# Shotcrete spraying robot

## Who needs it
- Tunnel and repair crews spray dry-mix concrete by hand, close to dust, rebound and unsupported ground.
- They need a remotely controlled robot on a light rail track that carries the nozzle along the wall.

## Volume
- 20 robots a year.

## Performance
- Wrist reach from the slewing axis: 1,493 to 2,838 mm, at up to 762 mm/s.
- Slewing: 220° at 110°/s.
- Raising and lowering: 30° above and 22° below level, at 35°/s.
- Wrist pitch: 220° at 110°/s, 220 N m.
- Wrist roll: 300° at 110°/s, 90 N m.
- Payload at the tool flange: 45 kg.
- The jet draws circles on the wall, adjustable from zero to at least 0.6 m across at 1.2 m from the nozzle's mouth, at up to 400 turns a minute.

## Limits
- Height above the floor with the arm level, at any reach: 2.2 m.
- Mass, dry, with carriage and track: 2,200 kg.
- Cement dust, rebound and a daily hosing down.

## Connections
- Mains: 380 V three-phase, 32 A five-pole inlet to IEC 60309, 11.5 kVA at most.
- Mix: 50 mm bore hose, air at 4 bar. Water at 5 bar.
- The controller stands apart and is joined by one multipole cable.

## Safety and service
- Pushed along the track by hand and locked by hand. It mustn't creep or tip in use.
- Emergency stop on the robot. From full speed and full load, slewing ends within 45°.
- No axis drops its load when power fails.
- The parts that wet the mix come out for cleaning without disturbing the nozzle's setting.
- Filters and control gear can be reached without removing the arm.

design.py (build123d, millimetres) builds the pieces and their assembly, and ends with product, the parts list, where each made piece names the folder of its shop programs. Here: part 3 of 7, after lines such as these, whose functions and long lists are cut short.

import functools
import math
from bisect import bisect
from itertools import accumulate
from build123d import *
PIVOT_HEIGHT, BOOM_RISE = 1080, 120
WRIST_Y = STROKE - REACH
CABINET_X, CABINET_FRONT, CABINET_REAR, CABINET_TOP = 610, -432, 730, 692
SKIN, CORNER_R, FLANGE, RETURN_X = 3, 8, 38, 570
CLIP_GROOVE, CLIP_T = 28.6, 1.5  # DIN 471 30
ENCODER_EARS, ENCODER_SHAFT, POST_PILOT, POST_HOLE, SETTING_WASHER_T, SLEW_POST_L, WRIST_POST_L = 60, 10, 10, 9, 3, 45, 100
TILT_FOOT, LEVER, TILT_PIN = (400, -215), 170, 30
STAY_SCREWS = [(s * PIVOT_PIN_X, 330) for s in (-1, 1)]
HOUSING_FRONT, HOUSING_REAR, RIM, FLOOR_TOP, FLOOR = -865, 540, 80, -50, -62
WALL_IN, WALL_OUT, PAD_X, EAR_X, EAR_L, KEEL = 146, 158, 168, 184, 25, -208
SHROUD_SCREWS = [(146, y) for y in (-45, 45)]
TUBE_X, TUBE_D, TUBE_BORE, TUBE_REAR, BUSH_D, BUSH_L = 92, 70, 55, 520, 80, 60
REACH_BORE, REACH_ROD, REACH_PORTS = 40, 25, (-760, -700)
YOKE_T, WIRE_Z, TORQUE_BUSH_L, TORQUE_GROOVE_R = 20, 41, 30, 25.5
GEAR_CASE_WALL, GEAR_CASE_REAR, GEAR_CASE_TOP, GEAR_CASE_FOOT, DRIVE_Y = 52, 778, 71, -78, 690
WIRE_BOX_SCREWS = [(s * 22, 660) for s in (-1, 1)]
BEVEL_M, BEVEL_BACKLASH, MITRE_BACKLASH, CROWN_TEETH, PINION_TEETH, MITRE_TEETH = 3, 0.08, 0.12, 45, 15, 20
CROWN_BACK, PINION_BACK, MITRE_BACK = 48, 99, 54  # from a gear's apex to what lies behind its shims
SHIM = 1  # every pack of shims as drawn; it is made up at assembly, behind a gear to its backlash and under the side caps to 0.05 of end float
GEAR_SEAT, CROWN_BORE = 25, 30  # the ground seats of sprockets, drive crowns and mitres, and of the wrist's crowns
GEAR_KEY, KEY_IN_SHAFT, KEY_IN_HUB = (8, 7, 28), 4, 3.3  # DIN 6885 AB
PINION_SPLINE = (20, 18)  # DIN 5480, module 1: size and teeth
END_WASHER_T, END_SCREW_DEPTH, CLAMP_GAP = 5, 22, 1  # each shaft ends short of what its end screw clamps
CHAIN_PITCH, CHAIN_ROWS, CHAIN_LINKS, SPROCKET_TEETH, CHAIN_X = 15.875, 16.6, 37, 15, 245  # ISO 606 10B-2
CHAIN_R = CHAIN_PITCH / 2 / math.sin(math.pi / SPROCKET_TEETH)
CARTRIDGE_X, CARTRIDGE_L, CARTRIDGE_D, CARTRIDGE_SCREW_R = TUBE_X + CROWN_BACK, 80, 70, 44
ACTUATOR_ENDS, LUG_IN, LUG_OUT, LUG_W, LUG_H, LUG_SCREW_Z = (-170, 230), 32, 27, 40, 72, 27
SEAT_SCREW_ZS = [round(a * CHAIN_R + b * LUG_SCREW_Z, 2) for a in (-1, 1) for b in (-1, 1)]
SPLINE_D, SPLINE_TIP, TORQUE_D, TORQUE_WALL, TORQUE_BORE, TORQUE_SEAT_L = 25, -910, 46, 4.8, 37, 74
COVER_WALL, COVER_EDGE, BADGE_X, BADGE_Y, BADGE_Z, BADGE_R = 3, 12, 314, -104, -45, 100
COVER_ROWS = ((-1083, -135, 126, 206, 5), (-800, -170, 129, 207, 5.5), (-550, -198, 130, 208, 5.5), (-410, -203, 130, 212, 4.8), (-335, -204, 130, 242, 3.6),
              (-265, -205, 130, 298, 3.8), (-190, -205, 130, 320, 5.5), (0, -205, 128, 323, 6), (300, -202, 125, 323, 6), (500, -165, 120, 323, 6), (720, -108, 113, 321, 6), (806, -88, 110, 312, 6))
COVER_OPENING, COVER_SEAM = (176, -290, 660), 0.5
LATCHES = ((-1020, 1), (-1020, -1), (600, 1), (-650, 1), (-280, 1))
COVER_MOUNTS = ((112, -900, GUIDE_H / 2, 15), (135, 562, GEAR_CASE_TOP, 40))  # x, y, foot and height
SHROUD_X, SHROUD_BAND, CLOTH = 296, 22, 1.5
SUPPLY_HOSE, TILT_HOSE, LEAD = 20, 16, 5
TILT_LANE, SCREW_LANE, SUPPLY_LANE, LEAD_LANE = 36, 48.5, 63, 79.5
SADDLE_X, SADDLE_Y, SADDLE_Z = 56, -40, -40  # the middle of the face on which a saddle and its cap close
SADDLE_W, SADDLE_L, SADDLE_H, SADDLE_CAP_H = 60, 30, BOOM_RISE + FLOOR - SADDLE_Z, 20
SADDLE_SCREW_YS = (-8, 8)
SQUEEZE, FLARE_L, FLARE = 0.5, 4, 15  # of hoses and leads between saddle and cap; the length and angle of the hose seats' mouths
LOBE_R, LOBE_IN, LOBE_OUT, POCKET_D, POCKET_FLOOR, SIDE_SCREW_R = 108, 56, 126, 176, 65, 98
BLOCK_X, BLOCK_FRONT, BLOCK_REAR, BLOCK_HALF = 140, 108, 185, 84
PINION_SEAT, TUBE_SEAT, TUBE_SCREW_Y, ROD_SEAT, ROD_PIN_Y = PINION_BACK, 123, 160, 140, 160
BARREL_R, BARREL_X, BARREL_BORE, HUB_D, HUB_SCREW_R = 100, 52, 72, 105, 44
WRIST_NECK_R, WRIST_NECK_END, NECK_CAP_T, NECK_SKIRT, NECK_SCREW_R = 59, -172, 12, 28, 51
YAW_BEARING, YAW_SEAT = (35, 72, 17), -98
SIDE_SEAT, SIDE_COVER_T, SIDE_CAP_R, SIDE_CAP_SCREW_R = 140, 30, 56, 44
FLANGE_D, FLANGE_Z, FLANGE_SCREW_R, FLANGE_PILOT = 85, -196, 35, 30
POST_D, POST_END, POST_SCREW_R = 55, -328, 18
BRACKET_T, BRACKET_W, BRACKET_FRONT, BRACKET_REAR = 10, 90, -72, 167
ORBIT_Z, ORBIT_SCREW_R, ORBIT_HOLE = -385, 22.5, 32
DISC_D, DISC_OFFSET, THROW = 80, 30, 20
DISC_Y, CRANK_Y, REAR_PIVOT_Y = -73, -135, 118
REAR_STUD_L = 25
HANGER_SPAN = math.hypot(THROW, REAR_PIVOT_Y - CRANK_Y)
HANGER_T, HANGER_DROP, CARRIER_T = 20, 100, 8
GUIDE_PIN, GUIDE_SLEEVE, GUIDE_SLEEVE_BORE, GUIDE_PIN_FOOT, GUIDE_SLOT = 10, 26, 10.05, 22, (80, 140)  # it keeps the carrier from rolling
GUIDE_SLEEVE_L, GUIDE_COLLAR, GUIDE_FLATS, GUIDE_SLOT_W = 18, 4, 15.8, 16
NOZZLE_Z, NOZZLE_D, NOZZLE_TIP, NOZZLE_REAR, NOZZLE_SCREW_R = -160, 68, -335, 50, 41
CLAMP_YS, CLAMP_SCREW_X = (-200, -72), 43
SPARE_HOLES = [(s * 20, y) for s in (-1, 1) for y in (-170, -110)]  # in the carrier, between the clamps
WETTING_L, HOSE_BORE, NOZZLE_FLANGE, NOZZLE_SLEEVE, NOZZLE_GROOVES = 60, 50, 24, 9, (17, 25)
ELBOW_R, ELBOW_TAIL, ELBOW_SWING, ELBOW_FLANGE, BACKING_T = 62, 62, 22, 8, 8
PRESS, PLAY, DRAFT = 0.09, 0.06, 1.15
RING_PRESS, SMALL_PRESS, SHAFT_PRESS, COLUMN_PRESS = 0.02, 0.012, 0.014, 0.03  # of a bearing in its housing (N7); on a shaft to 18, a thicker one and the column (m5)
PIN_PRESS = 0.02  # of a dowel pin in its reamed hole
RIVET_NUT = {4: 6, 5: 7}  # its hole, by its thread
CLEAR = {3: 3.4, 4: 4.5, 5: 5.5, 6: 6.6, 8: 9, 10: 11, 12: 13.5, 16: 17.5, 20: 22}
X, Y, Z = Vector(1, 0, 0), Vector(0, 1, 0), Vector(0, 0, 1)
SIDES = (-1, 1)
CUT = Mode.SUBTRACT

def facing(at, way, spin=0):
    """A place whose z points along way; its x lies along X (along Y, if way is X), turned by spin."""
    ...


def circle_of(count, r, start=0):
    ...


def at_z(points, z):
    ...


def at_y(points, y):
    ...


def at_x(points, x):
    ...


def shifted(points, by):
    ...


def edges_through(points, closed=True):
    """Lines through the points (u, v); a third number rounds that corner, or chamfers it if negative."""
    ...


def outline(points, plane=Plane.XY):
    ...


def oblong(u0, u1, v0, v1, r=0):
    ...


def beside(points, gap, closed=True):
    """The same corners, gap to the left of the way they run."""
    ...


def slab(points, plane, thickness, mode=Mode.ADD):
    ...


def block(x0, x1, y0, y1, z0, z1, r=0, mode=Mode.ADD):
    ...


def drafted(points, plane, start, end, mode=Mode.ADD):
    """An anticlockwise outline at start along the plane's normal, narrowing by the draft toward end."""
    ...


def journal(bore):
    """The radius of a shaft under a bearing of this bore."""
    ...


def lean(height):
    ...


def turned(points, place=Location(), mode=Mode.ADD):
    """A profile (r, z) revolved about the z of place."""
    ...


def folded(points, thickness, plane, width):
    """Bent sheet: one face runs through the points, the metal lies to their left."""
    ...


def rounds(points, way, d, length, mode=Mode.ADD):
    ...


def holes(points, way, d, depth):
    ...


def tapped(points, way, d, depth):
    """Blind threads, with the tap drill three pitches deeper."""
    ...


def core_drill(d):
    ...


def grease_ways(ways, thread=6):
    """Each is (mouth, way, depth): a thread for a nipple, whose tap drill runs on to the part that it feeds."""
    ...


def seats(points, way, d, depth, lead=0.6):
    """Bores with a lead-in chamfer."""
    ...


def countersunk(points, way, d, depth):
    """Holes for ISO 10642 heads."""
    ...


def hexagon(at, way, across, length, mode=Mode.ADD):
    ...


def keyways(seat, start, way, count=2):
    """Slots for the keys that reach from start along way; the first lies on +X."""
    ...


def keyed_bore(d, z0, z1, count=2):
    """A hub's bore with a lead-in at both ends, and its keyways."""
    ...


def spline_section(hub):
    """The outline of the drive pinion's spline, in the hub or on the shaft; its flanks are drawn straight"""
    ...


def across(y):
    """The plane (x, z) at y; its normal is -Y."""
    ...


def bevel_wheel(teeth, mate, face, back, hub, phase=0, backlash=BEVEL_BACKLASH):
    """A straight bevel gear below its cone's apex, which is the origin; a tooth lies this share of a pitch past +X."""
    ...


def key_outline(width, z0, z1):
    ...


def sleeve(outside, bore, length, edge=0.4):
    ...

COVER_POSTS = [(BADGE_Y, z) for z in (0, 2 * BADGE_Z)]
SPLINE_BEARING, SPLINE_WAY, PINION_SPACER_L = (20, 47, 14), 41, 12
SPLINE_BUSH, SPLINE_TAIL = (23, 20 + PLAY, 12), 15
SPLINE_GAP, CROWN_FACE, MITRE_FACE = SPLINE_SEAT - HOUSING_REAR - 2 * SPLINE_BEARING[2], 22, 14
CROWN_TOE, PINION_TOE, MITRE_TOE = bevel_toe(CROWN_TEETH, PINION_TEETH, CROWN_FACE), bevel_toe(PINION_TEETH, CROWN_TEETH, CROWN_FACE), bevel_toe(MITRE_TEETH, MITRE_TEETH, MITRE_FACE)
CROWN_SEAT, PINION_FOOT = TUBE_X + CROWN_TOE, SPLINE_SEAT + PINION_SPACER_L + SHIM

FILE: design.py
def make_cartridge():
    """Holds the two NUP 205 of a sprocket shaft; its z runs outward."""
    r, pad, seat = CARTRIDGE_D / 2 - 0.02, PAD_X - CARTRIDGE_X, 26 - RING_PRESS / 2
    with BuildPart() as p:
        turned([(seat, 0, -0.6), (r, 0, -1), (r, pad), (52, pad), (52, pad + 10, -1), (34, pad + 10), (34, CARTRIDGE_L, -1), (seat, CARTRIDGE_L, -0.6),
                (seat, CARTRIDGE_L - 15), (22.5, CARTRIDGE_L - 15), (22.5, 15), (seat, 15)])
        holes(at_z(circle_of(4, CARTRIDGE_SCREW_R, 45), pad), Z, CLEAR[8], 10)
    return p.part


SPROCKET_BACK, SPROCKET_FRONT, SHAFT_SCREW_X, SHAFT_END_X = CARTRIDGE_X + CARTRIDGE_L, CHAIN_X + CHAIN_ROWS / 2 + 4.5, 262, 266
DRIVE_KEYS = (CARTRIDGE_X - SHIM, -1), (SPROCKET_BACK + 2, 1)


def make_sprocket_shaft():
    """Its end screw clamps crown wheel, shims, bearings, spacer and sprocket against its head."""
    r, tip, end = journal(GEAR_SEAT), CROWN_SEAT + CLAMP_GAP, SHAFT_END_X
    with BuildPart() as p:
        turned([(0, tip), (r, tip, -1), (r, SPROCKET_FRONT), (17, SPROCKET_FRONT), (17, end, -1), (ENCODER_SHAFT / 2, end), (ENCODER_SHAFT / 2, end - 25), (0, end - 25)])
        for key in DRIVE_KEYS:
            keyways(GEAR_SEAT, *key)
        tapped([(0, 0, tip)], Z, 8, END_SCREW_DEPTH)
        holes([(0, 0, SHAFT_SCREW_X)], Y, 4, 17)  # M4
    return p.part


def make_drive_spacer():
    return sleeve(32, GEAR_SEAT + 0.1, CARTRIDGE_L - 30, 0.3)


SEAT_T = CHAIN_X - LUG_IN - PAD_X


def make_cylinder_seat():
    """Sets two pull cylinders in line with their chain; its z runs outward from the housing's pad, its y is up."""
    with BuildPart() as p:
        block(-LUG_W / 2, LUG_W / 2, -75, 75, 0, SEAT_T)
        holes([(0, z, 0) for z in SEAT_SCREW_ZS], Z, CLEAR[10], SEAT_T)
    return p.part


HOSE_SEATS = ((TILT_LANE - SADDLE_X, TILT_HOSE), (SUPPLY_LANE - SADDLE_X, SUPPLY_HOSE))
LEAD_SLOT_X, LEAD_SLOT_W, LEAD_SLOT_DEPTH = LEAD_LANE - SADDLE_X, 2 * LEAD, LEAD - SQUEEZE / 2


def saddle_half(height):
    """Half a clamp for two hoses and four leads; its z = 0 is the face that it closes on, its x runs outward."""
    with BuildPart() as p:
        block(-SADDLE_W / 2, SADDLE_W / 2, -SADDLE_L / 2, SADDLE_L / 2, -height, 0)
        for x, d in HOSE_SEATS:
            holes([(x, -SADDLE_L / 2, SQUEEZE / 2)], Y, d, SADDLE_L)
            for s in SIDES:
                holes([(x, s * (SADDLE_L / 2 - FLARE_L), SQUEEZE / 2)], (s * Y).rotate(Axis.X, -s * FLARE), d, d)
        block(LEAD_SLOT_X - LEAD_SLOT_W / 2, LEAD_SLOT_X + LEAD_SLOT_W / 2, -SADDLE_L / 2, SADDLE_L / 2, -LEAD_SLOT_DEPTH, 0, mode=CUT)
        holes([(SCREW_LANE - SADDLE_X, y, 0) for y in SADDLE_SCREW_YS], -Z, CLEAR[6], height)
    return p.part


def make_hose_saddle():
    """Hangs from the boom's floor, just ahead of the pivot pin."""
    return saddle_half(SADDLE_H)


def make_saddle_cap():
    return saddle_half(SADDLE_CAP_H)


def make_cover_post():
    end = BADGE_X - COVER_WALL
    with BuildPart() as p:
        turned([(0, PAD_X - 14), (5, PAD_X - 14, -1), (5, PAD_X - 3), (3.8, PAD_X - 3), (3.8, PAD_X), (9, PAD_X), (9, end, -0.6), (0, end)])  # M10
        holes([(0, -9, end - 26)], Y, 6, 18)  # for a tommy bar
        tapped([(0, 0, end)], -Z, 6, 16)
    return p.part


TORQUE_FRONT, TORQUE_REAR, TORQUE_PIN_Y, NUT_PIN = TUBE_SEAT + 11, TUBE_REAR - 4, 155, 15
SHANK_D, SHANK_TAIL, SHANK_END = 30, 28, 176
NUT_PINS = [Vector(way) for way in circle_of(4, 1)]  # the torque bush keeps them in


def make_torque_tube():
    length = TORQUE_REAR - WRIST_Y - TORQUE_FRONT
    with BuildPart() as p:
        turned(oblong(TORQUE_D / 2 - TORQUE_WALL, TORQUE_D / 2, 0, length))
        holes([(0, 0, z) for z in (0, length - TORQUE_SEAT_L)], Z, TORQUE_BORE, TORQUE_SEAT_L)
        holes([(0, -TORQUE_D / 2, TORQUE_PIN_Y - TORQUE_FRONT)], Y, 8, TORQUE_D)
        for way in NUT_PINS:
            holes([Z * (length - NUT_PIN)], way, 5, TORQUE_D)
    return p.part

def make_torque_bush():
    """Steadies the torque tube; the yoke's screw reaches into its groove."""
    r, bore, groove = TUBE_BORE / 2 - 0.2, TORQUE_D / 2 + 0.1, TORQUE_BUSH_L - YOKE_T / 2
    with BuildPart() as p:
        turned([(bore, 0, -0.8), (r, 0, -0.8), (r, groove - 5.2), (TORQUE_GROOVE_R, groove - 5.2), (TORQUE_GROOVE_R, groove + 5.2), (r, groove + 5.2), (r, TORQUE_BUSH_L, -0.8), (bore, TORQUE_BUSH_L, -0.8)])
    return p.part


def cover_section(y, low, high, half, n):
    """The right half of a section of the cover, from the top: full, with draft from the seam."""
    turns = [k * math.pi / 400 for k in range(401)]
    out = [abs(math.sin(t)) ** (2 / n) if 0 < k < 400 else 0 for k, t in enumerate(turns)]
    fine = [Vector(half * r, y, (low + high) / 2 + ((high - low) / 2 - 0.03 * half * r) * math.copysign(abs(math.cos(t)) ** (2 / n), math.cos(t))) for t, r in zip(turns, out)]
    run = [0, *accumulate((b - a).length for a, b in zip(fine, fine[1:]))]
    spots = [(bisect(run, d := run[-1] * k / 16) - 1, d) for k in range(1, 16)]
    points = [fine[0], *(fine[i] + (fine[i + 1] - fine[i]) * ((d - run[i]) / (run[i + 1] - run[i])) for i, d in spots), fine[-1]]
    return section_through(points)


def section_through(points):
    step = sum((b - a).length for a, b in zip(points, points[1:])) / (len(points) - 1)
    return Edge.make_spline(points, [Vector(way, 0, -0.03).normalized() * step for way in (1, -1)], parameters=list(range(len(points))), scale=False)


def even(rows, count):
    """Rows at even steps, on curves that pass through the given ones and never overshoot them."""
    steps = [math.hypot(b[0] - a[0], max(abs(v - u) for u, v in zip(a[1:4], b[1:4]))) for a, b in zip(rows, rows[1:])]
    rates = [[(v - u) / h for u, v in zip(a, b)] for a, b, h in zip(rows, rows[1:], steps)]
    slopes = [rates[0], *([2 * p * q / (p + q) if p * q > 0 else 0 for p, q in zip(a, b)] for a, b in zip(rates, rates[1:])), rates[-1]]
    out = []
    for i in range(count):
        s, k = i * sum(steps) / (count - 1), 0
        while k < len(steps) - 1 and s > steps[k]:
            s, k = s - steps[k], k + 1
        t, h = s / steps[k], steps[k]
        out.append([(1 + 2 * t) * (1 - t) ** 2 * a + t * (1 - t) ** 2 * h * p + t * t * (3 - 2 * t) * b + t * t * (t - 1) * h * q for a, b, p, q in zip(rows[k], rows[k + 1], slopes[k], slopes[k + 1])])
    return out


@functools.cache
def cover_body(wall=0, past=0):
    """The right half of the cover as a solid, or with wall the room in it; past lengthens it at the mouth and beyond the seam."""
    rows = even(COVER_ROWS, 80)
    rows[-1][0] += 30
    curves, wires = [cover_section(*row) for row in rows], []
    spots = [[curve @ (j / 32) for j in range(33)] for curve in curves]
    for k, curve in enumerate(curves):
        points = []
        for j, here in enumerate(spots[k]):
            inward = Y.cross(curve % (j / 32)) if 0 < j < 32 else Z * (1 if j else -1)
            along = spots[min(k + 1, len(rows) - 1)][j] - spots[max(k - 1, 0)][j]
            points.append(here + X * COVER_SEAM / 2 + inward * wall * math.hypot(1, along.dot(inward) / along.Y))
        back = [points[-1], points[-1] - X * (past + 1), points[0] - X * (past + 1), points[0]]
        wires.append(Wire([section_through(points), *(Edge.make_line(a, b) for a, b in zip(back, back[1:]))]))
    end = COVER_ROWS[-1][0] - wall
    with BuildPart() as p:
        add(Solid.make_loft(wires))
        if past:
            extrude(Face(wires[0]), amount=past, dir=-Y)
        slab([(COVER_SEAM / 2 - past, -1200), (400, -1200), (400, end - 24), (250, end - 4, 400), (COVER_SEAM / 2 - past, end + 4 + 0.032 * past)], Plane.XY.offset(-300), 600, Mode.INTERSECT)
        fillet([e for e in p.edges() if e.center().Y > end - 30 and e.geom_type == GeomType.BSPLINE], COVER_EDGE - wall)
        turned([(0, BADGE_X - wall), (BADGE_R + 12 + wall / 5, BADGE_X - wall, 56 + wall), (BADGE_R + 54 + wall / 5, BADGE_X + 16 - wall), (0, BADGE_X + 16 - wall)], facing((0, BADGE_Y, BADGE_Z), X), CUT)
    return p.part


def latch_place(y, side):
    """Where a latch lies across the seam; its z points away from the cover."""
    rows = even(COVER_ROWS, 400)
    k = bisect([r[0] for r in rows], y)
    (y0, *a), (y1, *b) = rows[k - 1], rows[k]
    z0, z1 = a[side > 0], b[side > 0]
    return facing((0, y, z0 + (z1 - z0) * (y - y0) / (y1 - y0) + 0.05 * side), Vector(0, z0 - z1, y1 - y0) * side)


LATCH_SCREW_X = 24


def make_right_cover():
    with BuildPart() as p:
        add(cover_body())
        add(cover_body(COVER_WALL, 12), mode=CUT)
        block(-25, COVER_OPENING[0], *COVER_OPENING[1:], -260, -110, 10.5, CUT)
        holes(at_x(COVER_POSTS, BADGE_X), -X, 7, COVER_WALL)
        holes([(x, y, foot + height - 5) for x, y, foot, height in COVER_MOUNTS], Z, 7, 12)
        for y, side in LATCHES:
            place = latch_place(y, side)
            holes([(place * Pos(LATCH_SCREW_X, 0, 2)).position], -Plane(place).z_dir, RIVET_NUT[4], 10)
    return p.part


def make_left_cover():
    with BuildPart() as p:
        add(mirror(right_cover(), Plane.YZ, mode=Mode.PRIVATE))
    return p.part


right_cover = functools.cache(make_right_cover)


def make_seam_strip():
    """Stuck into the right cover, it laps under the left one along the top."""
    line = [(y, high - COVER_WALL - 0.2) for y, _, high, *_ in even(COVER_ROWS, 40)[:-1]]
    with BuildPart() as p:
        slab(line + [(y, z - 2) for y, z in line[::-1]], Plane.YZ.offset(-12), 24)
    return p.part


def make_badge():
    with BuildPart() as p:
        rounds([(0, 0, 0)], Z, 2 * BADGE_R, 2)
        holes([(0, s * BADGE_Z, 0) for s in SIDES], Z, CLEAR[6], 2)
    return p.part


def make_shroud_bracket():
    with BuildPart() as p:
        folded([(SHROUD_X - CLOTH, -SHROUD_BAND), (SHROUD_X - CLOTH, 0, 2 * SKIN), (130, 0)], SKIN, across(170), 340)
        for s in SIDES:
            slab([(120, s * 65), (190, s * 65), (260, s * 170), (260, s * 180), (120, s * 180)], Plane.XY.offset(-SKIN), SKIN, CUT)
        holes(at_z(SHROUD_SCREWS, 0), -Z, CLEAR[8], SKIN)
    return p.part


def make_shroud_stay():
    """A bow on the fork's tail; it keeps the cloth off the tilt cylinder, and its tab lies flat on the cloth."""
    corner, drop, width, slope = 562.4, 28, 24, math.tan(math.radians(19.5))
    with BuildPart() as p:
        slab([(-120, 310, 8), (-90, 310, 8), (-90, 500, 20), (90, 500, 20), (90, 310, 8), (120, 310, 8), (120, 515, 20), (40, 546, 40), (-40, 546, 40), (-120, 515, 20)], Plane.XY, SKIN)
        folded([(corner + drop * slope, SKIN - drop), (corner, SKIN, 2 * SKIN), (535, SKIN)], SKIN, Plane.YZ.offset(-width / 2), width)
        holes(at_z(STAY_SCREWS, 0), Z, CLEAR[8], SKIN)
    return p.part


SHROUD_DROP = PIVOT_HEIGHT + BOOM_RISE + KEEL - CABINET_TOP - 8
# The hem, by angle from +x: its radius, folds included
SHROUD_HEM = ((0, 410), (22, 425), (45, 470), (68, 540), (90, 590), (112, 540), (135, 465), (158, 420), (180, 412), (198, 430), (214, 462), (226, 440), (233, 392),
              (240, 430), (254, 470), (270, 520), (286, 478), (302, 452), (314, 412), (324, 468), (340, 432))
SHROUD_SLIT = [(-306, -SHROUD_DROP - 15), (-260, -SHROUD_DROP - 15), (-283, -SHROUD_DROP + 155, 3.5)]
SHROUD_FRONT, EYELET_D = -320, 9
EYELETS = [(x, SHROUD_FRONT, -SHROUD_BAND / 2) for x in (-150, 0, 150)]
SIDE_EYELET = (-105, -40)  # y and z


@functools.cache
def shroud_body(wall=0, past=0):
    """A skirt that hangs from a straight band and spreads in folds to its hem; z = 0 is its top."""
    band = beside([(-SHROUD_X, SHROUD_FRONT, 120), (SHROUD_X, SHROUD_FRONT, 120), (SHROUD_X, 230, 120), (150, 510, 100), (-150, 510, 100), (-SHROUD_X, 230, 120)], wall)
    rim = Wire(edges_through(band))
    top = [rim.intersect(Edge.make_line((0, 0), way))[0].center() for way in circle_of(72, 600)]
    hem = [*SHROUD_HEM, (360, SHROUD_HEM[0][1])]
    wires = []
    for k in range(7):
        f, points = k / 6, []
        for a, v in zip(range(0, 360, 5), top):
            (a0, r0), (a1, r1) = next(pair for pair in zip(hem, hem[1:]) if a <= pair[1][0])
            r = r0 + (r1 - r0) * (1 - math.cos(math.pi * (a - a0) / (a1 - a0))) / 2 - wall * 1.1
            points.append(v.normalized() * (v.length + (r - v.length) * (0.35 * f + 0.65 * math.sin(f * math.pi / 2) ** 2)) + Z * (-SHROUD_BAND - (SHROUD_DROP - SHROUD_BAND) * f - past * (k == 6)))
        way = lambda j: (points[(j + 1) % 72] - points[j - 1]) / 2
        wires.append(Wire([Edge.make_spline([points[i % 72] for i in range(j, j + 19)], [way(j), way(j + 18)], parameters=list(range(19)), scale=False) for j in range(0, 72, 18)]))
    with BuildPart() as p:
        add(Solid.make_loft(wires))
        extrude(Face(wires[0]), amount=SHROUD_BAND + past, dir=Z)
        slab(beside(SHROUD_SLIT, -wall), across(-245 + wall), 200, CUT)
        fillet(p.edges(Select.LAST).filter_by(GeomType.BSPLINE).filter_by_position(Axis.Z, 10 - SHROUD_DROP, -100).filter_by(lambda edge: edge.length < 200 and edge.center().X < -250), 4 - wall)
    return p.part


def eyelet_seats():
    """Where each eyelet lies on the cloth, and the way out."""
    return [(Vector(at), -Y) for at in EYELETS] + [shroud_body().find_intersection_points(Axis((2 * s * SHROUD_X, *SIDE_EYELET), -s * X))[0] for s in SIDES]


def make_shroud():
    """Coated fabric. The slit at its front left corner is a deep pleat"""
    with BuildPart() as p:
        add(shroud_body())
        add(shroud_body(CLOTH, 0.5), mode=CUT)
        for at, out in eyelet_seats():
            holes([at + out], -out, EYELET_D, 4)
    return p.part


# ---- Wrist, in the wrist's coordinates
def wrist_core(side):
    """One lobe's gear pocket as cast, the way for its pinion and the hollow round it, with the core's prints."""
    with BuildPart() as p:
        steps = ((54, LOBE_IN - 30), (56, LOBE_IN - 2), (56, POCKET_FLOOR + 3), (POCKET_D / 2 - 4, POCKET_FLOOR + 5), (POCKET_D / 2 - 3, LOBE_OUT + 10), (POCKET_D / 2 - 5, LOBE_OUT + 50))
        loft([outline(circle_of(24, r), Plane.YZ.offset(side * x)) for r, x in steps], ruled=True)
        slab(oblong(*sorted((side * 20, side * 120)), -70, 70, 16), across(BLOCK_REAR - 13), BLOCK_REAR - BLOCK_FRONT - 26)
        holes([(side * TUBE_X, BLOCK_FRONT, 0)], Y, 92, BLOCK_REAR - BLOCK_FRONT)
        for s in SIDES:
            block(side * 72, side * 104, 30, BLOCK_FRONT + 20, s * 48, s * 70)
        slab(shifted(circle_of(12, 24), (side * TUBE_X, 0)), across(BLOCK_REAR + 50), BLOCK_REAR - 10)
    return p.part


def wrist_housing_casting():
    lobe, x, rear = LOBE_OUT + 5, BLOCK_X + 5, BLOCK_REAR + 5
    half = [(LOBE_IN, BLOCK_FRONT, 5), (LOBE_IN, -130), (lobe, -130), (lobe, 96), (x, 106), (x, rear, 8)]
    plan = half + [(-u, *rest) for u, *rest in half[::-1]]
    with BuildPart() as form:
        drafted(plan, Plane.XY, 0, LOBE_R + 5)
        drafted(plan, Plane.XY, 0, -LOBE_R - 5)
    with BuildPart() as p:
        rounds([(-x, 0, 0)], X, 2 * LOBE_R, 2 * x)
        slab(oblong(-x, x, -BLOCK_HALF, BLOCK_HALF, 38), across(rear), rear - 20)
        add(form.part, mode=Mode.INTERSECT)
        add([wrist_core(s) for s in SIDES], mode=CUT)
    return p.part


def make_wrist_housing():
    with BuildPart() as p:
        add(wrist_housing_casting())
        block(-160, 160, BLOCK_REAR, BLOCK_REAR + 10, -120, 120, mode=CUT)
        for s in SIDES:
            block(s * BLOCK_X, s * 160, 90, 200, -120, 120, mode=CUT)
            holes([(s * LOBE_OUT, 0, 0)], s * X, 2 * LOBE_R + 3, 20)
            seats([(s * LOBE_OUT, 0, 0)], -s * X, POCKET_D, LOBE_OUT - POCKET_FLOOR)
            holes([(s * POCKET_FLOOR, 0, 0)], -s * X, 120, 12)
            tapped(at_x(SIDE_SCREWS, s * LOBE_OUT), -s * X, 6, 14)
            holes([(s * BLOCK_X, TUBE_SCREW_Y, 0)], -s * X, CLEAR[10], 20)
        seats([(s * TUBE_X, BLOCK_REAR, 0) for s in SIDES], -Y, TUBE_D + PLAY, BLOCK_REAR - TUBE_SEAT, 1)
        holes([(s * TUBE_X, BLOCK_REAR, 0) for s in SIDES], -Y, 62 - RING_PRESS, BLOCK_REAR - PINION_SEAT)
        holes([(s * TUBE_X, BLOCK_REAR, 0) for s in SIDES], -Y, 53, BLOCK_REAR - 78)
        seats([(0, BLOCK_REAR, 0)], -Y, REACH_ROD + PLAY, BLOCK_REAR - ROD_SEAT)
        holes([(0, ROD_PIN_Y, BLOCK_HALF)], -Z, 10, BLOCK_HALF + 35)
        grease_ways(CROWN_GREASE)
    return p.part


SIDE_SCREWS, SIDE_SCREW_SEAT = circle_of(6, SIDE_SCREW_R, 30), 8
HUB_SCREWS = circle_of(8, HUB_SCREW_R, 22.5)
NECK_SCREWS = circle_of(6, NECK_SCREW_R, 15)
GREASE_Z, VENT_Z, VENT_WAY = -158, -151, X.rotate(Axis.Z, 225)
VENT_AT = VENT_WAY * WRIST_NECK_R + Z * VENT_Z
CROWN_GREASE = [((s * TUBE_X, 0, LOBE_R), -Z, 23) for s in SIDES]
MITRE_GREASE = [((42.5, 0, WRIST_NECK_END), Z, YAW_SEAT - WRIST_NECK_END - 5)]  # it leads from the nipple past the sealed bearings to a cast pocket under the mitres


def bend_core():
    with BuildPart() as p:
        turned([(0, -BARREL_X - 40), (29, -BARREL_X - 39), (31, -BARREL_X - 8), (31, BARREL_X + 8), (29, BARREL_X + 39), (0, BARREL_X + 40)], facing((0, 0, 0), X))
        turned([(0, WRIST_NECK_END - 41), (27, WRIST_NECK_END - 40), (29, WRIST_NECK_END - 8), (29, 0), (0, 0)])
        rounds([(0, 0, YAW_SEAT + 2)], X, 18, 44)
    return p.part


def bend_body_casting():
    boss, cheek, end = BARREL_X + 2.5, BARREL_X - 1, WRIST_NECK_END - 4
    half = [(BARREL_R - lean(cheek), cheek, 8), (91, cheek), (89, 9, 3), (60, 9, 3), (HUB_D / 2 + 5, boss), (0, boss)]
    with BuildPart() as p:
        turned([(r, -x, *rest) for r, x, *rest in half[::-1]] + [(BARREL_R, 0)] + half, facing((0, 0, 0), X))
        turned([(0, end), (WRIST_NECK_R, end), (WRIST_NECK_R, -LOBE_R - 10, 4), (49, -LOBE_R, 4), (49, -25), (0, -25)])
        slab([(-70, end + lean(70)), (-70, end - 5), (70, end - 5), (70, end + lean(70)), (0, end)], across(70), 140, CUT)
        add(bend_core(), mode=CUT)
    return p.part


def make_bend_body():
    with BuildPart() as p:
        add(bend_body_casting())
        holes([(0, 0, WRIST_NECK_END)], -Z, 2 * WRIST_NECK_R + 10, 6)
        for s in SIDES:
            holes([(s * BARREL_X, 0, 0)], s * X, HUB_D + 14, 4)
            seats([(s * BARREL_X, 0, 0)], -s * X, BARREL_BORE, BARREL_X)
            tapped(at_x(HUB_SCREWS, s * BARREL_X), -s * X, 6, 12)
        seats([(0, 0, WRIST_NECK_END)], Z, YAW_BEARING[1] - RING_PRESS, YAW_SEAT - WRIST_NECK_END)
        holes([(0, 0, WRIST_NECK_END)], Z, 66, -WRIST_NECK_END)
        tapped(at_z(NECK_SCREWS, WRIST_NECK_END), Z, 6, 14)
        tapped([(WRIST_NECK_R, 0, GREASE_Z)], -X, 8, 12)
        holes([(WRIST_NECK_R, 0, GREASE_Z)], -X, core_drill(8), WRIST_NECK_R - MITRE_GREASE[0][0][0])
        grease_ways(MITRE_GREASE)
        holes([VENT_AT], -VENT_WAY, 8, 26)  # M8
    return p.part


HUB_END, SIDE_BEARING_END = POCKET_FLOOR, SIDE_SEAT + 13
TRUNNION_END, MITRE_TIP = SIDE_BEARING_END - CLAMP_GAP, MITRE_TOE + CLAMP_GAP
CROSS_SEATS = (MITRE_BACK, MITRE_BACK + 34)
CROWN_KEY, MITRE_KEY = (CROWN_SEAT + 0.5, 1), MITRE_BACK - SHIM - 1


def hub_flange():
    return [(BARREL_BORE / 2 - 0.02, BARREL_X - 5, -0.6), (BARREL_BORE / 2 - 0.02, BARREL_X), (HUB_D / 2, BARREL_X, -0.5), (HUB_D / 2, HUB_END, -0.5)]


def hub_holes():
    holes(at_z(HUB_SCREWS, BARREL_X), Z, CLEAR[6], HUB_END - BARREL_X)
    holes(at_z(HUB_SCREWS, HUB_END), -Z, 11, 6.5)


def crown_end():
    """The seat of a crown wheel between its shims, and of the bearing beyond it."""
    return [(22, CROWN_SEAT - SHIM, -0.5), (journal(CROWN_BORE), CROWN_SEAT - SHIM), (journal(CROWN_BORE), TRUNNION_END, -0.8), (0, TRUNNION_END)]


def crown_fixings():
    keyways(CROWN_BORE, *CROWN_KEY)
    tapped([(0, 0, TRUNNION_END)], -Z, 8, END_SCREW_DEPTH)


def make_bend_trunnion():
    with BuildPart() as p:
        turned([(0, BARREL_X - 5), *hub_flange(), (22, HUB_END), *crown_end()])
        hub_holes()
        crown_fixings()
    return p.part


def make_yaw_hub():
    (near, far), seat = CROSS_SEATS, (47 - RING_PRESS) / 2
    with BuildPart() as p:
        turned([(seat, BARREL_X - 5, -0.6), *hub_flange(), (31, HUB_END), (31, far, -1), (seat, far, -0.6), (seat, far - 12), (21, far - 12), (21, near + 12), (seat, near + 12)])
        hub_holes()
    return p.part


def make_cross_shaft():
    r, far = journal(GEAR_SEAT), CROSS_SEATS[1]
    with BuildPart() as p:
        turned([(0, MITRE_TIP), (r, MITRE_TIP, -1), (r, far), (16, far), (16, far + 2), (22, far + 2), *crown_end()])
        keyways(GEAR_SEAT, MITRE_KEY, -1, 1)
        tapped([(0, 0, MITRE_TIP)], Z, 8, END_SCREW_DEPTH)
        crown_fixings()
    return p.part


def make_cross_spacer():
    return sleeve(32, GEAR_SEAT + 0.1, CROSS_SEATS[1] - CROSS_SEATS[0] - 24, 0.3)


def make_shank_sleeve():
    """Fills the torque tube round the pinion's shank; the torque pin runs through all three."""
    with BuildPart() as p:
        add(sleeve(TORQUE_BORE - 0.04, SHANK_TAIL + 0.04, SHANK_END - TORQUE_FRONT, 0.6))
        holes([(0, -20, TORQUE_PIN_Y - TORQUE_FRONT)], Y, 8, 40)
    return p.part


def make_side_cover():
    """Its z runs outward from the housing's face."""
    seat, bore = SIDE_SEAT - LOBE_OUT + 1, (55 - RING_PRESS) / 2
    with BuildPart() as p:
        turned([(bore, seat), (33, seat), (33, 2), (POCKET_D / 2 - 6, 2), (POCKET_D / 2 - 6, -4), (POCKET_D / 2 - 0.03, -4, -0.6), (POCKET_D / 2 - 0.03, 0), (LOBE_R, 0), (LOBE_R, 14, 14),
                (SIDE_CAP_R + 8, SIDE_COVER_T, 30), (bore, SIDE_COVER_T, -0.6)])
        holes(at_z(SIDE_SCREWS, 0), Z, CLEAR[6], 20)
        holes(at_z(SIDE_SCREWS, SIDE_SCREW_SEAT), Z, 11, SIDE_COVER_T)
        tapped(at_z(circle_of(4, SIDE_CAP_SCREW_R, 45), SIDE_COVER_T), -Z, 5, 13)
    return p.part


def make_side_cap():
    with BuildPart() as p:
        turned([(0, 3), (22.5, 3), (22.5, SHIM - 3), (27.45, SHIM - 3, -0.4), (27.45, 0), (SIDE_CAP_R, 0), (SIDE_CAP_R, 6, -1.5), (30, 6), (24, 9), (0, 9)])
        countersunk(at_z(circle_of(4, SIDE_CAP_SCREW_R, 45), 6), -Z, 5, 6)
    return p.part


def make_neck_cap():
    """Its skirt keeps rebound off the seal."""
    skirt = FLANGE_D / 2 + 1
    with BuildPart() as p:
        turned([(31, -NECK_CAP_T, -0.6), (skirt, -NECK_CAP_T), (skirt, -NECK_SKIRT, -0.6), (WRIST_NECK_R, -NECK_SKIRT, -1), (WRIST_NECK_R, 0, -0.5), (31, 0, -0.5)])
        holes(at_z(NECK_SCREWS, 0), -Z, CLEAR[6], NECK_CAP_T)
        holes(at_z(NECK_SCREWS, -NECK_SKIRT), Z, 11, NECK_SKIRT - NECK_CAP_T + 6.5)
    return p.part


YAW_GAP = YAW_SEAT - WRIST_NECK_END - 2 * YAW_BEARING[2]


def make_inner_spacer():
    return sleeve(45, YAW_BEARING[0] + 0.1, YAW_GAP)


def make_outer_spacer():
    return sleeve(YAW_BEARING[1] - 0.1, 62, YAW_GAP)


FLANGE_SCREWS = circle_of(4, FLANGE_SCREW_R, 45)


def make_yaw_shaft():
    """With the tool flange: four M8 on 70, a pilot of 30 and a dowel of 6."""
    r, top, seat = YAW_BEARING[0] / 2, WRIST_NECK_END - NECK_CAP_T - 1, journal(GEAR_SEAT)
    with BuildPart() as p:
        turned([(0, FLANGE_Z + 6), (FLANGE_PILOT / 2, FLANGE_Z + 6), (FLANGE_PILOT / 2, FLANGE_Z, -0.6), (FLANGE_D / 2, FLANGE_Z, -0.6), (FLANGE_D / 2, top, -0.6), (22.5, top), (22.5, WRIST_NECK_END, -0.6), (journal(2 * r), WRIST_NECK_END),
                (journal(2 * r), YAW_SEAT - 4), (r, YAW_SEAT - 3.5), (r - 1.2, YAW_SEAT - 3.5), (r - 1.2, YAW_SEAT - 0.5), (r, YAW_SEAT - 0.5), (r, YAW_SEAT + 11, -1), (16, YAW_SEAT + 11), (16, -MITRE_BACK, -0.5), (seat, -MITRE_BACK), (seat, -MITRE_TIP, -1), (0, -MITRE_TIP)])  # M35 x 1.5
        holes(at_z(FLANGE_SCREWS, FLANGE_Z), Z, 8, top - FLANGE_Z)  # M8
        holes([(FLANGE_SCREW_R, 0, FLANGE_Z)], Z, 6, top - FLANGE_Z)
        keyways(GEAR_SEAT, -MITRE_KEY, 1, 1)
        tapped([(0, 0, -MITRE_TIP)], -Z, 8, END_SCREW_DEPTH)
    return p.part


# ---- Nozzle drive
POST_SCREWS = circle_of(4, POST_SCREW_R, 45)
ORBIT_SCREWS = shifted(circle_of(3, ORBIT_SCREW_R, 270), (0, ORBIT_Z))
GUIDE_WAY = oblong(-GUIDE_SLOT_W / 2, GUIDE_SLOT_W / 2, *GUIDE_SLOT, 5)


def make_post():
    r = FLANGE_PILOT / 2 - 0.02
    with BuildPart() as p:
        turned([(0, POST_END), (POST_D / 2, POST_END, -0.6), (POST_D / 2, FLANGE_Z - 8), (FLANGE_D / 2, FLANGE_Z - 8, -0.6), (FLANGE_D / 2, FLANGE_Z, -0.6), (r, FLANGE_Z), (r, FLANGE_Z + 5, -0.6), (0, FLANGE_Z + 5)])
        holes(at_z(FLANGE_SCREWS, FLANGE_Z), -Z, CLEAR[8], 8)
        holes([(FLANGE_SCREW_R, 0, FLANGE_Z)], -Z, 6, 8)
        tapped(at_z(POST_SCREWS, POST_END), Z, 8, 18)
    return p.part


def make_motor_bracket():
    bend, low = BRACKET_T + 16, ORBIT_Z - 42
    with BuildPart() as p:
        folded([(BRACKET_REAR, ORBIT_Z - 22), (BRACKET_REAR, POST_END, bend), (BRACKET_FRONT, POST_END, bend), (BRACKET_FRONT, low)], BRACKET_T, Plane.YZ.offset(-BRACKET_W / 2), BRACKET_W)
        holes(at_z(POST_SCREWS, POST_END), -Z, CLEAR[8], BRACKET_T)
        holes([(0, BRACKET_FRONT, ORBIT_Z)], Y, ORBIT_HOLE, BRACKET_T)
        countersunk(at_y(ORBIT_SCREWS, BRACKET_FRONT), Y, 5, BRACKET_T)
        holes([(0, BRACKET_REAR, ORBIT_Z)], -Y, CLEAR[12], BRACKET_T)
        slab(GUIDE_WAY, Plane.XY.offset(POST_END - BRACKET_T), BRACKET_T, CUT)
    return p.part


DRIVE_DISC_T, CRANK_DISC_T = 24, 16
BALL_JOINT = (15, 30, 16, 10)  # GE 15 FW-2RS, which tilts by 16 degrees: bore, outside, widths of ball and ring
BALL_FLOAT = 7  # of the rear ball on its pivot, as the throw is set


def make_drive_disc():
    """Keyed on the motor's shaft; its z runs forward."""
    with BuildPart() as p:
        turned(oblong(8, DISC_D / 2, 0, DRIVE_DISC_T, -0.6))
        block(0, 10.3, -2.5, 2.5, 0, DRIVE_DISC_T, mode=CUT)
        holes([(-DISC_OFFSET, 0, 0)], Z, 10, DRIVE_DISC_T)  # M10
        holes([(0, 0, DRIVE_DISC_T / 2)], Y, 6, DISC_D)  # M6
    return p.part


def ball_seat(shoulder, end, play=0):
    """The shoulder and journal for a ball joint."""
    r = (BALL_JOINT[0] - play) / 2
    return [(9, shoulder), (r, shoulder), (r, end, -0.5), (0, end)]


CRANK_BEARING, CRANK_BOSS = (15, 35, 15.9), 20
CRANK_SEAT, CRANK_BALL = CRANK_BOSS - CRANK_BEARING[2], DISC_Y - DRIVE_DISC_T - CRANK_Y - BALL_JOINT[2] / 2


def make_crank_disc():
    """Swung about its clamp screw, it sets the throw from 0 to 60."""
    seat = (CRANK_BEARING[1] - RING_PRESS) / 2
    with BuildPart() as p:
        turned([(14.5, 0, -0.5), (DISC_D / 2 + 2, 0, -0.6), (DISC_D / 2 + 2, CRANK_DISC_T, -0.6), (21, CRANK_DISC_T), (21, CRANK_BOSS, -0.6), (seat, CRANK_BOSS, -0.5), (seat, CRANK_SEAT), (14.5, CRANK_SEAT)])
        holes([(DISC_OFFSET, 0, 0)], Z, CLEAR[10], CRANK_DISC_T)
        holes([(DISC_OFFSET, 0, CRANK_DISC_T)], -Z, 17, 10.5)
    return p.part


def make_crank_pin():
    """It turns in the crank disc's sealed bearing, so that the ball on it only swivels."""
    r, end = journal(CRANK_BEARING[0]), CRANK_BALL + BALL_JOINT[2] - 0.5
    with BuildPart() as p:
        turned([(0, 1), (10, 1, -0.5), (10, CRANK_SEAT), (r, CRANK_SEAT), (r, end, -0.5), (0, end)])
        tapped([(0, 0, end)], -Z, 8, 16)
    return p.part


def make_crank_spacer():
    return sleeve(19, CRANK_BEARING[0] + 0.1, CRANK_BALL - CRANK_BOSS, 0.3)


def make_guide_sleeve():
    """It swivels on the guide pin, and its greased flats slide in the bracket's slot; its collar keeps it under the bracket."""
    with BuildPart() as p:
        add(sleeve(GUIDE_SLEEVE, GUIDE_SLEEVE_BORE, GUIDE_SLEEVE_L, 0.5))
        for s in SIDES:
            block(s * GUIDE_FLATS / 2, s * GUIDE_SLEEVE, -GUIDE_SLEEVE, GUIDE_SLEEVE, GUIDE_COLLAR, GUIDE_SLEEVE_L, mode=CUT)
    return p.part


def make_rear_pivot():
    shoulder = BRACKET_REAR - BRACKET_T - REAR_PIVOT_Y - BALL_JOINT[2] / 2 - 1
    end = shoulder + 1 + BALL_JOINT[2] + BALL_FLOAT
    with BuildPart() as p:
        turned([(0, -REAR_STUD_L), (6, -REAR_STUD_L, -1), (6, -4), (4.6, -4), (4.6, 0), (13, 0), (13, 4, -0.6), (9, 4), *ball_seat(shoulder, end, PLAY / 2)])  # M12
        tapped([(0, 0, end)], -Z, 8, 16)
    return p.part


def make_ball_cap():
    with BuildPart() as p:
        turned([(CLEAR[8] / 2, 0), (9, 0), (9, 11), (24, 11, -0.6), (24, 18, -3), (CLEAR[8] / 2, 18)])
    return p.part


HANGER_TOP, HANGER_SEAT, HANGER_SEAT_L, HANGER_BORE = 40, BALL_JOINT[1] - 2 * RING_PRESS, (HANGER_T + BALL_JOINT[3]) / 2, 27


def hanger(width, r, screw_x):
    """Its origin is the middle of its ball joint; it hangs along -y, and a shoulder in front of the joint takes the jet's recoil."""
    slab([(-width / 2, -HANGER_DROP), (width / 2, -HANGER_DROP), (width / 2, HANGER_TOP, r), (-width / 2, HANGER_TOP, r)], Plane.XY.offset(-HANGER_T / 2), HANGER_T)
    holes([(0, 0, -HANGER_T / 2)], Z, HANGER_BORE, HANGER_T)
    seats([(0, 0, -HANGER_T / 2)], Z, HANGER_SEAT, HANGER_SEAT_L)
    tapped([(s * screw_x, -HANGER_DROP, 0) for s in SIDES], Y, 8, 18)


FRONT_HANGER_X, REAR_HANGER_X, HANGER_SLIT, HANGER_SLIT_END = 26, 12, 4, 84


def make_front_hanger():
    with BuildPart() as p:
        hanger(80, 40, FRONT_HANGER_X)
        holes([(0, -DISC_OFFSET, -HANGER_T / 2)], Z, 10.5, HANGER_T)  # for the throw screw's key
        slab(key_outline(HANGER_SLIT, -HANGER_SLIT_END, 0), Plane.XY.offset(-HANGER_T / 2), HANGER_T, CUT)
    return p.part


def make_rear_hanger():
    with BuildPart() as p:
        hanger(46, 12, REAR_HANGER_X)
        holes([(0, HANGER_TOP, 0)], -Y, GUIDE_PIN, HANGER_TOP - GUIDE_PIN_FOOT + 1)
    return p.part


HANGER_SCREWS = [(s * x, y) for x, y in ((FRONT_HANGER_X, -HANGER_SPAN), (REAR_HANGER_X, 0)) for s in SIDES]
NOZZLE_CLAMP_SCREWS = [(s * CLAMP_SCREW_X, y) for y in CLAMP_YS for s in SIDES]


def make_carrier():
    with BuildPart() as p:
        block(-58, 58, -268, 175, 0, CARRIER_T, 6)
        countersunk(at_z(HANGER_SCREWS, 0), Z, 8, CARRIER_T)
        holes(at_z(NOZZLE_CLAMP_SCREWS, 0), Z, 8, CARRIER_T)  # M8
        holes(at_z(SPARE_HOLES, 0), Z, CLEAR[8], CARRIER_T)
    return p.part


NOZZLE_SCREWS = circle_of(3, NOZZLE_SCREW_R, 90 + ELBOW_SWING)  # they go in from the rear, beside the elbow's bend, so that elbow and wetting body come off the clamped nozzle


def make_nozzle():
    """Its z runs forward from the rear pivot."""
    tip, rear = -NOZZLE_TIP, -NOZZLE_REAR
    with BuildPart() as p:
        turned([(HOSE_BORE / 2, rear), (48, rear, -1), (48, NOZZLE_FLANGE, -1), (NOZZLE_D / 2, NOZZLE_FLANGE), (NOZZLE_D / 2, tip, -3), (19, tip, -1), (19, rear + 70)])
        for z in NOZZLE_GROOVES:
            turned(oblong(47, 49, rear + z, rear + z + 2), mode=CUT)
        holes(at_z(NOZZLE_SCREWS, rear), Z, NOZZLE_SLEEVE + 0.2, NOZZLE_FLANGE - rear)
    return p.part


def make_nozzle_sleeve():
    """Carries a screw's preload through the plastic flange."""
    with BuildPart() as p:
        turned(oblong(CLEAR[6] / 2, NOZZLE_SLEEVE / 2, 0, NOZZLE_FLANGE + NOZZLE_REAR))
    return p.part


def make_backing_ring():
    """Lies in front of the nozzle's flange, and takes its screws."""
    with BuildPart() as p:
        turned(oblong(NOZZLE_D / 2 + 0.4, 48, 0, BACKING_T))
        holes(at_z(NOZZLE_SCREWS, 0), Z, 6, BACKING_T)  # M6
    return p.part


FACE_GROOVE = (33.8, 1.5)  # for O-rings of 2, against the nozzle and the elbow


def make_wetting_body():
    """Water fills the groove round the ring; its z runs forward."""
    r, deep = FACE_GROOVE
    with BuildPart() as p:
        turned([(31, deep, -0.3), (r, deep), (r, 0), (50, 0, -1), (50, WETTING_L, -1), (r, WETTING_L), (r, WETTING_L - deep), (31, WETTING_L - deep, -0.3), (31, 36), (34, 36), (34, 24), (31, 24)])
        holes(at_z(NOZZLE_SCREWS, 0), Z, CLEAR[6], WETTING_L)
        holes([(-50, 0, WETTING_L / 2)], X, 12, 19)  # M12
    return p.part


WETTING_SEALS, WETTING_ROOT = (12, WETTING_L - 12), 29.4  # for O-rings of 2

def make_wetting_ring():
    """It wears, and pushes out by hand."""
    with BuildPart() as p:
        turned(oblong(HOSE_BORE / 2, 31 - PLAY / 2, 0, WETTING_L, -0.6))
        for z in WETTING_SEALS:
            turned(oblong(WETTING_ROOT, 32, z - 1.4, z + 1.4), mode=CUT)
        for x, y in circle_of(8, 1):
            holes([(32 * x, 32 * y, WETTING_L / 2)], (-x, -y, 0), 2, 8)
    return p.part


# ---- Standard parts
HEAD = {3: 5.5, 4: 7, 5: 8.5, 6: 10, 8: 13, 10: 16, 12: 18, 16: 24, 20: 30}
SPANNER = {5: 8, 10: 16, 12: 18, 20: 30}


def shank(d, length):
    return [(0, -length), (d / 2 - 0.6, -length), (d / 2, 0.6 - length)]


@functools.cache
def cap_screw(d, length):
    with BuildPart() as p:
        turned([*shank(d, length), (d / 2, 0), (HEAD[d] / 2, 0), (HEAD[d] / 2, d, -0.09 * d), (0, d)])
        hexagon((0, 0, d), -Z, 0.8 * d, 0.55 * d, CUT)
    return p.part


@functools.cache
def button_screw(d, length):
    r = {4: 3.8, 5: 4.75, 6: 5.25, 8: 7}[d]
    with BuildPart() as p:
        turned([*shank(d, length), (d / 2, 0), (r, 0), (r, 0.1 * d), (0.8 * r, 0.37 * d), (0.4 * d, 0.55 * d), (0, 0.55 * d)])
        hexagon((0, 0, 0.55 * d), -Z, 0.6 * d, 0.35 * d, CUT)
    return p.part


@functools.cache
def flat_screw(d, length):
    with BuildPart() as p:
        turned([*shank(d, length), (d / 2, -0.62 * d), (1.12 * d, 0), (0, 0)])
        hexagon((0, 0, 0), -Z, 0.6 * d, 0.4 * d, CUT)
    return p.part


@functools.cache
def hex_bolt(d, length):
    with BuildPart() as p:
        turned([*shank(d, length), (d / 2, 0), (0, 0)])
        hexagon((0, 0, 0), Z, SPANNER[d], 0.63 * d)
    return p.part


@functools.cache
def set_screw(d, length):
    with BuildPart() as p:
        turned([*shank(d, length), (d / 2, 0), (0, 0)])
        hexagon((0, 0, 0), -Z, d / 2, 0.4 * length, CUT)
    return p.part


def threaded_rod(d, length):
    with BuildPart() as p:
        turned([*shank(d, length), (d / 2, 0), (0, 0)])
    return p.part


RIVET_NUT_THREAD = (-5, -12)


def rivet_nut(d, grip=SKIN):
    """As set, with its top at z = 0; its small flush head is left off"""
    r, bulge, (top, end) = RIVET_NUT[d] / 2, -grip - 0.1, RIVET_NUT_THREAD
    with BuildPart() as p:
        turned([(d / 2, end), (r, end), (r, bulge - 1.5), (r + 1.5, bulge - 1.5), (r + 1.5, bulge), (r, bulge), (r, 0), (d / 2 + 0.2, 0), (d / 2 + 0.2, top), (d / 2, top)])
    return p.part


def nylon_nut():
    with BuildPart() as p:
        add(hex_nut(12, 18, 10.8))
        turned([(6, 10.8), (8.45, 10.8), (7.2, 14.4), (6, 14.4)])
    return p.part


def hex_nut(d, across_flats, height):
    with BuildPart() as p:
        hexagon((0, 0, 0), Z, across_flats, height)
        holes([(0, 0, 0)], Z, d, height)
    return p.part


@functools.cache
def dowel(d, length):
    with BuildPart() as p:
        turned([(0, 0), ((d + PIN_PRESS) / 2, 0, -0.1 * d), ((d + PIN_PRESS) / 2, length, -0.1 * d), (0, length)])
    return p.part


@functools.cache
def taper_rings(bore, outside, width):
    """A taper roller bearing's cone and cup; the cone's large end is the upper one."""
    small, large = ((bore + share * (outside - bore)) / 2 for share in (0.3, 0.65))
    with BuildPart() as cone:
        turned([(bore / 2, 0, -0.3), (small, 0), (large, width), (bore / 2, width, -0.3)])
    with BuildPart() as cup:
        turned([(small + 0.05, 0), (outside / 2, 0, -0.3), (outside / 2, width, -0.3), (large + 0.05, width)])
    return cone.part, cup.part


def rings(bore, outside, width, share=0.32):
    """A bearing's inner and outer ring."""
    split = bore + share * (outside - bore)
    return sleeve(split, bore, width, 0.3), sleeve(outside, split + 0.5, width, 0.3)


def lip_seal(shaft, outside, width):
    r = shaft / 2
    with BuildPart() as p:
        turned([(r + 0.02, 0), (outside / 2, 0, -0.4), (outside / 2, width), (outside / 2 - 1.5, width), (outside / 2 - 1.5, 2), (r + 2.5, 2), (r + 2, width - 1), (r + 0.02, width - 1)])
    return p.part


def o_ring(root, cord):
    """Drawn free on its groove's root: the bore squeezes it by about a fifth."""
    with BuildPart() as p:
        turned(oblong(root, root + cord, -cord / 2, cord / 2, cord / 2 - 0.05))
    return p.part


def lock_nut(bore, outside, height):
    with BuildPart() as p:
        turned([(bore / 2, 0), (outside / 2 - 3, 0), (outside / 2, 2), (outside / 2, height), (bore / 2, height)])
        for x, y in circle_of(4, outside / 2):
            block(x - 2.5, x + 2.5, y - 2.5, y + 2.5, 0, height, mode=CUT)
    return p.part


def circlip():
    with BuildPart() as p:
        turned(oblong(CLIP_GROOVE / 2, 18.5, 0, CLIP_T))
        block(0, 20, -2, 2, 0, CLIP_T, mode=CUT)
    return p.part


def parallel_key(key, start, height):
    with BuildPart() as p:
        slab(key_outline(*key), Plane.YZ.offset(start), height)
    return p.part


def gear_key():
    """Its round end is z = 0, its underside x = 0."""
    width, height, length = GEAR_KEY
    with BuildPart() as p:
        slab([(-width / 2, 0, width / 2), (width / 2, 0, width / 2), (width / 2, length), (-width / 2, length)], Plane.YZ, height)
    return p.part


def shims(bore, outside):
    """A pack, drawn as one ring."""
    with BuildPart() as p:
        turned(oblong(bore / 2 + 0.05, outside / 2 - 0.05, 0, SHIM))
    return p.part


# ---- Bought gears, chains and splines
def crown_wheel(bore):
    with BuildPart() as p:
        bevel_wheel(CROWN_TEETH, PINION_TEETH, CROWN_FACE, CROWN_BACK - SHIM, 60)
        keyed_bore(bore, SHIM - CROWN_BACK, 0.01 - CROWN_TOE)
    return p.part


def make_wrist_crown():
    return crown_wheel(CROWN_BORE)


def make_drive_crown():
    return crown_wheel(GEAR_SEAT)


def pinion_head(back):
    rounds([(0, 0, -back)], Z, 40, back - 74)
    bevel_wheel(PINION_TEETH, CROWN_TEETH, CROWN_FACE, back, 27.5)


def make_pinion():
    back, r = DRIVE_Y - PINION_FOOT, PINION_SPLINE[0] / 2
    with BuildPart() as p:
        pinion_head(back)
        slab(spline_section(True), Plane.XY.offset(-back), back, CUT)
        turned([(0, -back), (r + 0.5, -back), (r - 1.5, 2 - back), (0, 2 - back)], mode=CUT)
    return p.part


def make_pinion_shaft():
    """A wrist pinion in one with its shank, which has a fillet behind the head and an M30 x 1.5 behind the bearing."""
    r, head, thread, end = SHANK_D / 2, SHIM - PINION_SEAT, 1 - TORQUE_FRONT, -SHANK_END
    with BuildPart() as p:
        pinion_head(-head)
        turned([(0, head + 1), (r + 2, head + 1), (r + 2, head), (r - 0.8, head, 0.8), (r - 0.8, head - 1.5), (journal(SHANK_D), head - 3.5), (journal(SHANK_D), 2 - TUBE_SEAT), (r, 1 - TUBE_SEAT),
                (r, thread, -0.8), (SHANK_TAIL / 2, thread), (SHANK_TAIL / 2, end, -1), (0, end)])
        holes([(0, -20, -TORQUE_PIN_Y)], Y, 8, 40)
    return p.part


def make_mitre():
    with BuildPart() as p:
        bevel_wheel(MITRE_TEETH, MITRE_TEETH, MITRE_FACE, MITRE_BACK - SHIM, 44, 0.25, MITRE_BACKLASH)
        keyed_bore(GEAR_SEAT, SHIM - MITRE_BACK, 0.01 - MITRE_TOE, 1)
    return p.part


def make_sprocket():
    back, front = SPROCKET_BACK - CHAIN_X, SPROCKET_FRONT - CHAIN_X
    gap = [(CHAIN_R - 5.2, -4.6, 4.4), (CHAIN_R + 5, -6.6), (CHAIN_R + 5, 6.6), (CHAIN_R - 5.2, 4.6, 4.4)]
    with BuildPart() as p:
        for row in (-CHAIN_ROWS / 2, CHAIN_ROWS / 2):
            turned([(0, row - 4.5), (CHAIN_R + 4, row - 4.5, -1), (CHAIN_R + 4, row + 4.5, -1), (0, row + 4.5)])
        extrude([outline(gap, Plane.XY.offset(-front)).rotate(Axis.Z, 360 * k / SPROCKET_TEETH) for k in range(SPROCKET_TEETH)], amount=2 * front, dir=Z, mode=CUT)
        turned([(0, back), (17.5, back), (17.5, back + 1), (28, back + 1), (28, front), (0, front)])
        keyed_bore(GEAR_SEAT, back, front)
    return p.part


def spline_ribs(z, length, play, mode):
    extrude([outline(oblong(SPLINE_D / 2 - 2 + play, SPLINE_D / 2 + 2, play - 2, 2 - play), Plane.XY.offset(z)).rotate(Axis.Z, 60 * k) for k in range(6)], amount=length, dir=Z, mode=mode)


def make_spline_shaft():
    """Its z is the boom's y."""
    neck, tail, tip = journal(SPLINE_BEARING[0]), (SPLINE_TAIL - PLAY) / 2, DRIVE_Y - PINION_TOE - CLAMP_GAP
    with BuildPart() as p:
        turned([(0, SPLINE_TIP), (SPLINE_D / 2, SPLINE_TIP, -1), (SPLINE_D / 2, HOUSING_REAR), (neck, HOUSING_REAR), (neck, PINION_FOOT - 1), (neck - 1.5, PINION_FOOT + 1), (tail, PINION_FOOT + 1),
                (tail, GEAR_CASE_REAR, -0.8), (0, GEAR_CASE_REAR)])
        slab(spline_section(False), Plane.XY.offset(PINION_FOOT - 1), tip - PINION_FOOT + 1)
        spline_ribs(SPLINE_TIP, TUBE_REAR + 10 - SPLINE_TIP, 0, CUT)
        holes([(0, 0, GEAR_CASE_REAR)], -Z, 8, END_SCREW_DEPTH)
    return p.part


NUT_PIN_R = 14.7


def make_spline_nut():
    with BuildPart() as p:
        turned([(SPLINE_D / 2 + 0.05, -70), (TORQUE_BORE / 2 - 0.05, -70, -1), (TORQUE_BORE / 2 - 0.05, 0), (22, 0), (22, 4), (SPLINE_D / 2 + 0.05, 4)])
        spline_ribs(-70, 74, 0.05, Mode.ADD)
        for way in NUT_PINS:
            holes([way * NUT_PIN_R - Z * NUT_PIN], way, 5, 4)
    return p.part


def encoder_body():
    """Its mounting face is z = 0, its shaft points to +z."""
    turned([(0, -45), (29, -45, -2), (29, 0), (5.05, 0), (5.05, -8), (7, -8), (7, -14), (0, -14)])
    rounds([(0, 27, -30)], Y, 16, 14)


ENCODER_SCREWS = [(s * ENCODER_EARS, 0, -5) for s in SIDES]


def make_encoder():
    """With a stiff flange, for the pinion on its shaft."""
    with BuildPart() as p:
        encoder_body()
        for s in SIDES:
            slab([(s * 20, -18), (s * (ENCODER_EARS + 9), -10, 8), (s * (ENCODER_EARS + 9), 10, 8), (s * 20, 18)], Plane.XY.offset(-5), 5)
        holes(ENCODER_SCREWS, Z, CLEAR[6], 5)
        holes(ENCODER_SCREWS, Z, POST_PILOT, 3.5)
    return p.part


def make_axis_encoder():
    """It rides on its shaft; two cranked leaf springs only keep it from turning."""
    with BuildPart() as p:
        encoder_body()
        for s in SIDES:
            folded([(s * 25, -1), (s * 35, -1, 1.5), (s * 35, -16, 1.5), (s * 46, -16, 1.5), (s * 46, -2.5, 1.5), (s * (ENCODER_EARS - 4), -2.5)][::s], 0.5, across(5), 10)
        rounds(ENCODER_SCREWS, Z, 14, 5)
        holes(ENCODER_SCREWS, Z, CLEAR[6], 5)
    return p.part


def make_encoder_shaft():
    with BuildPart() as p:
        turned([(0, -13.9), (6.9, -13.9), (6.9, -8.1), (ENCODER_SHAFT / 2, -8.1), (ENCODER_SHAFT / 2, 25, -0.5), (0, 25)])
    return p.part


def make_wire_encoder():
    """Hangs under the gear case's lid."""
    with BuildPart() as p:
        block(-32, 32, 620, 700, 5, GEAR_CASE_TOP, 6)
        rounds([(0, 620, WIRE_Z)], -Y, 14, 14)
        rounds([(0, 700, 40)], Y, 16, 10)
        holes(at_z(WIRE_BOX_SCREWS, GEAR_CASE_TOP), -Z, 5, 10)
    return p.part


# ---- Bought cylinders, valves and fittings
TILT_LENGTH = math.hypot(TILT_FOOT[0], TILT_FOOT[1] + LEVER)
TILT_PORTS = [(s * 68, 0, 204) for s in SIDES]
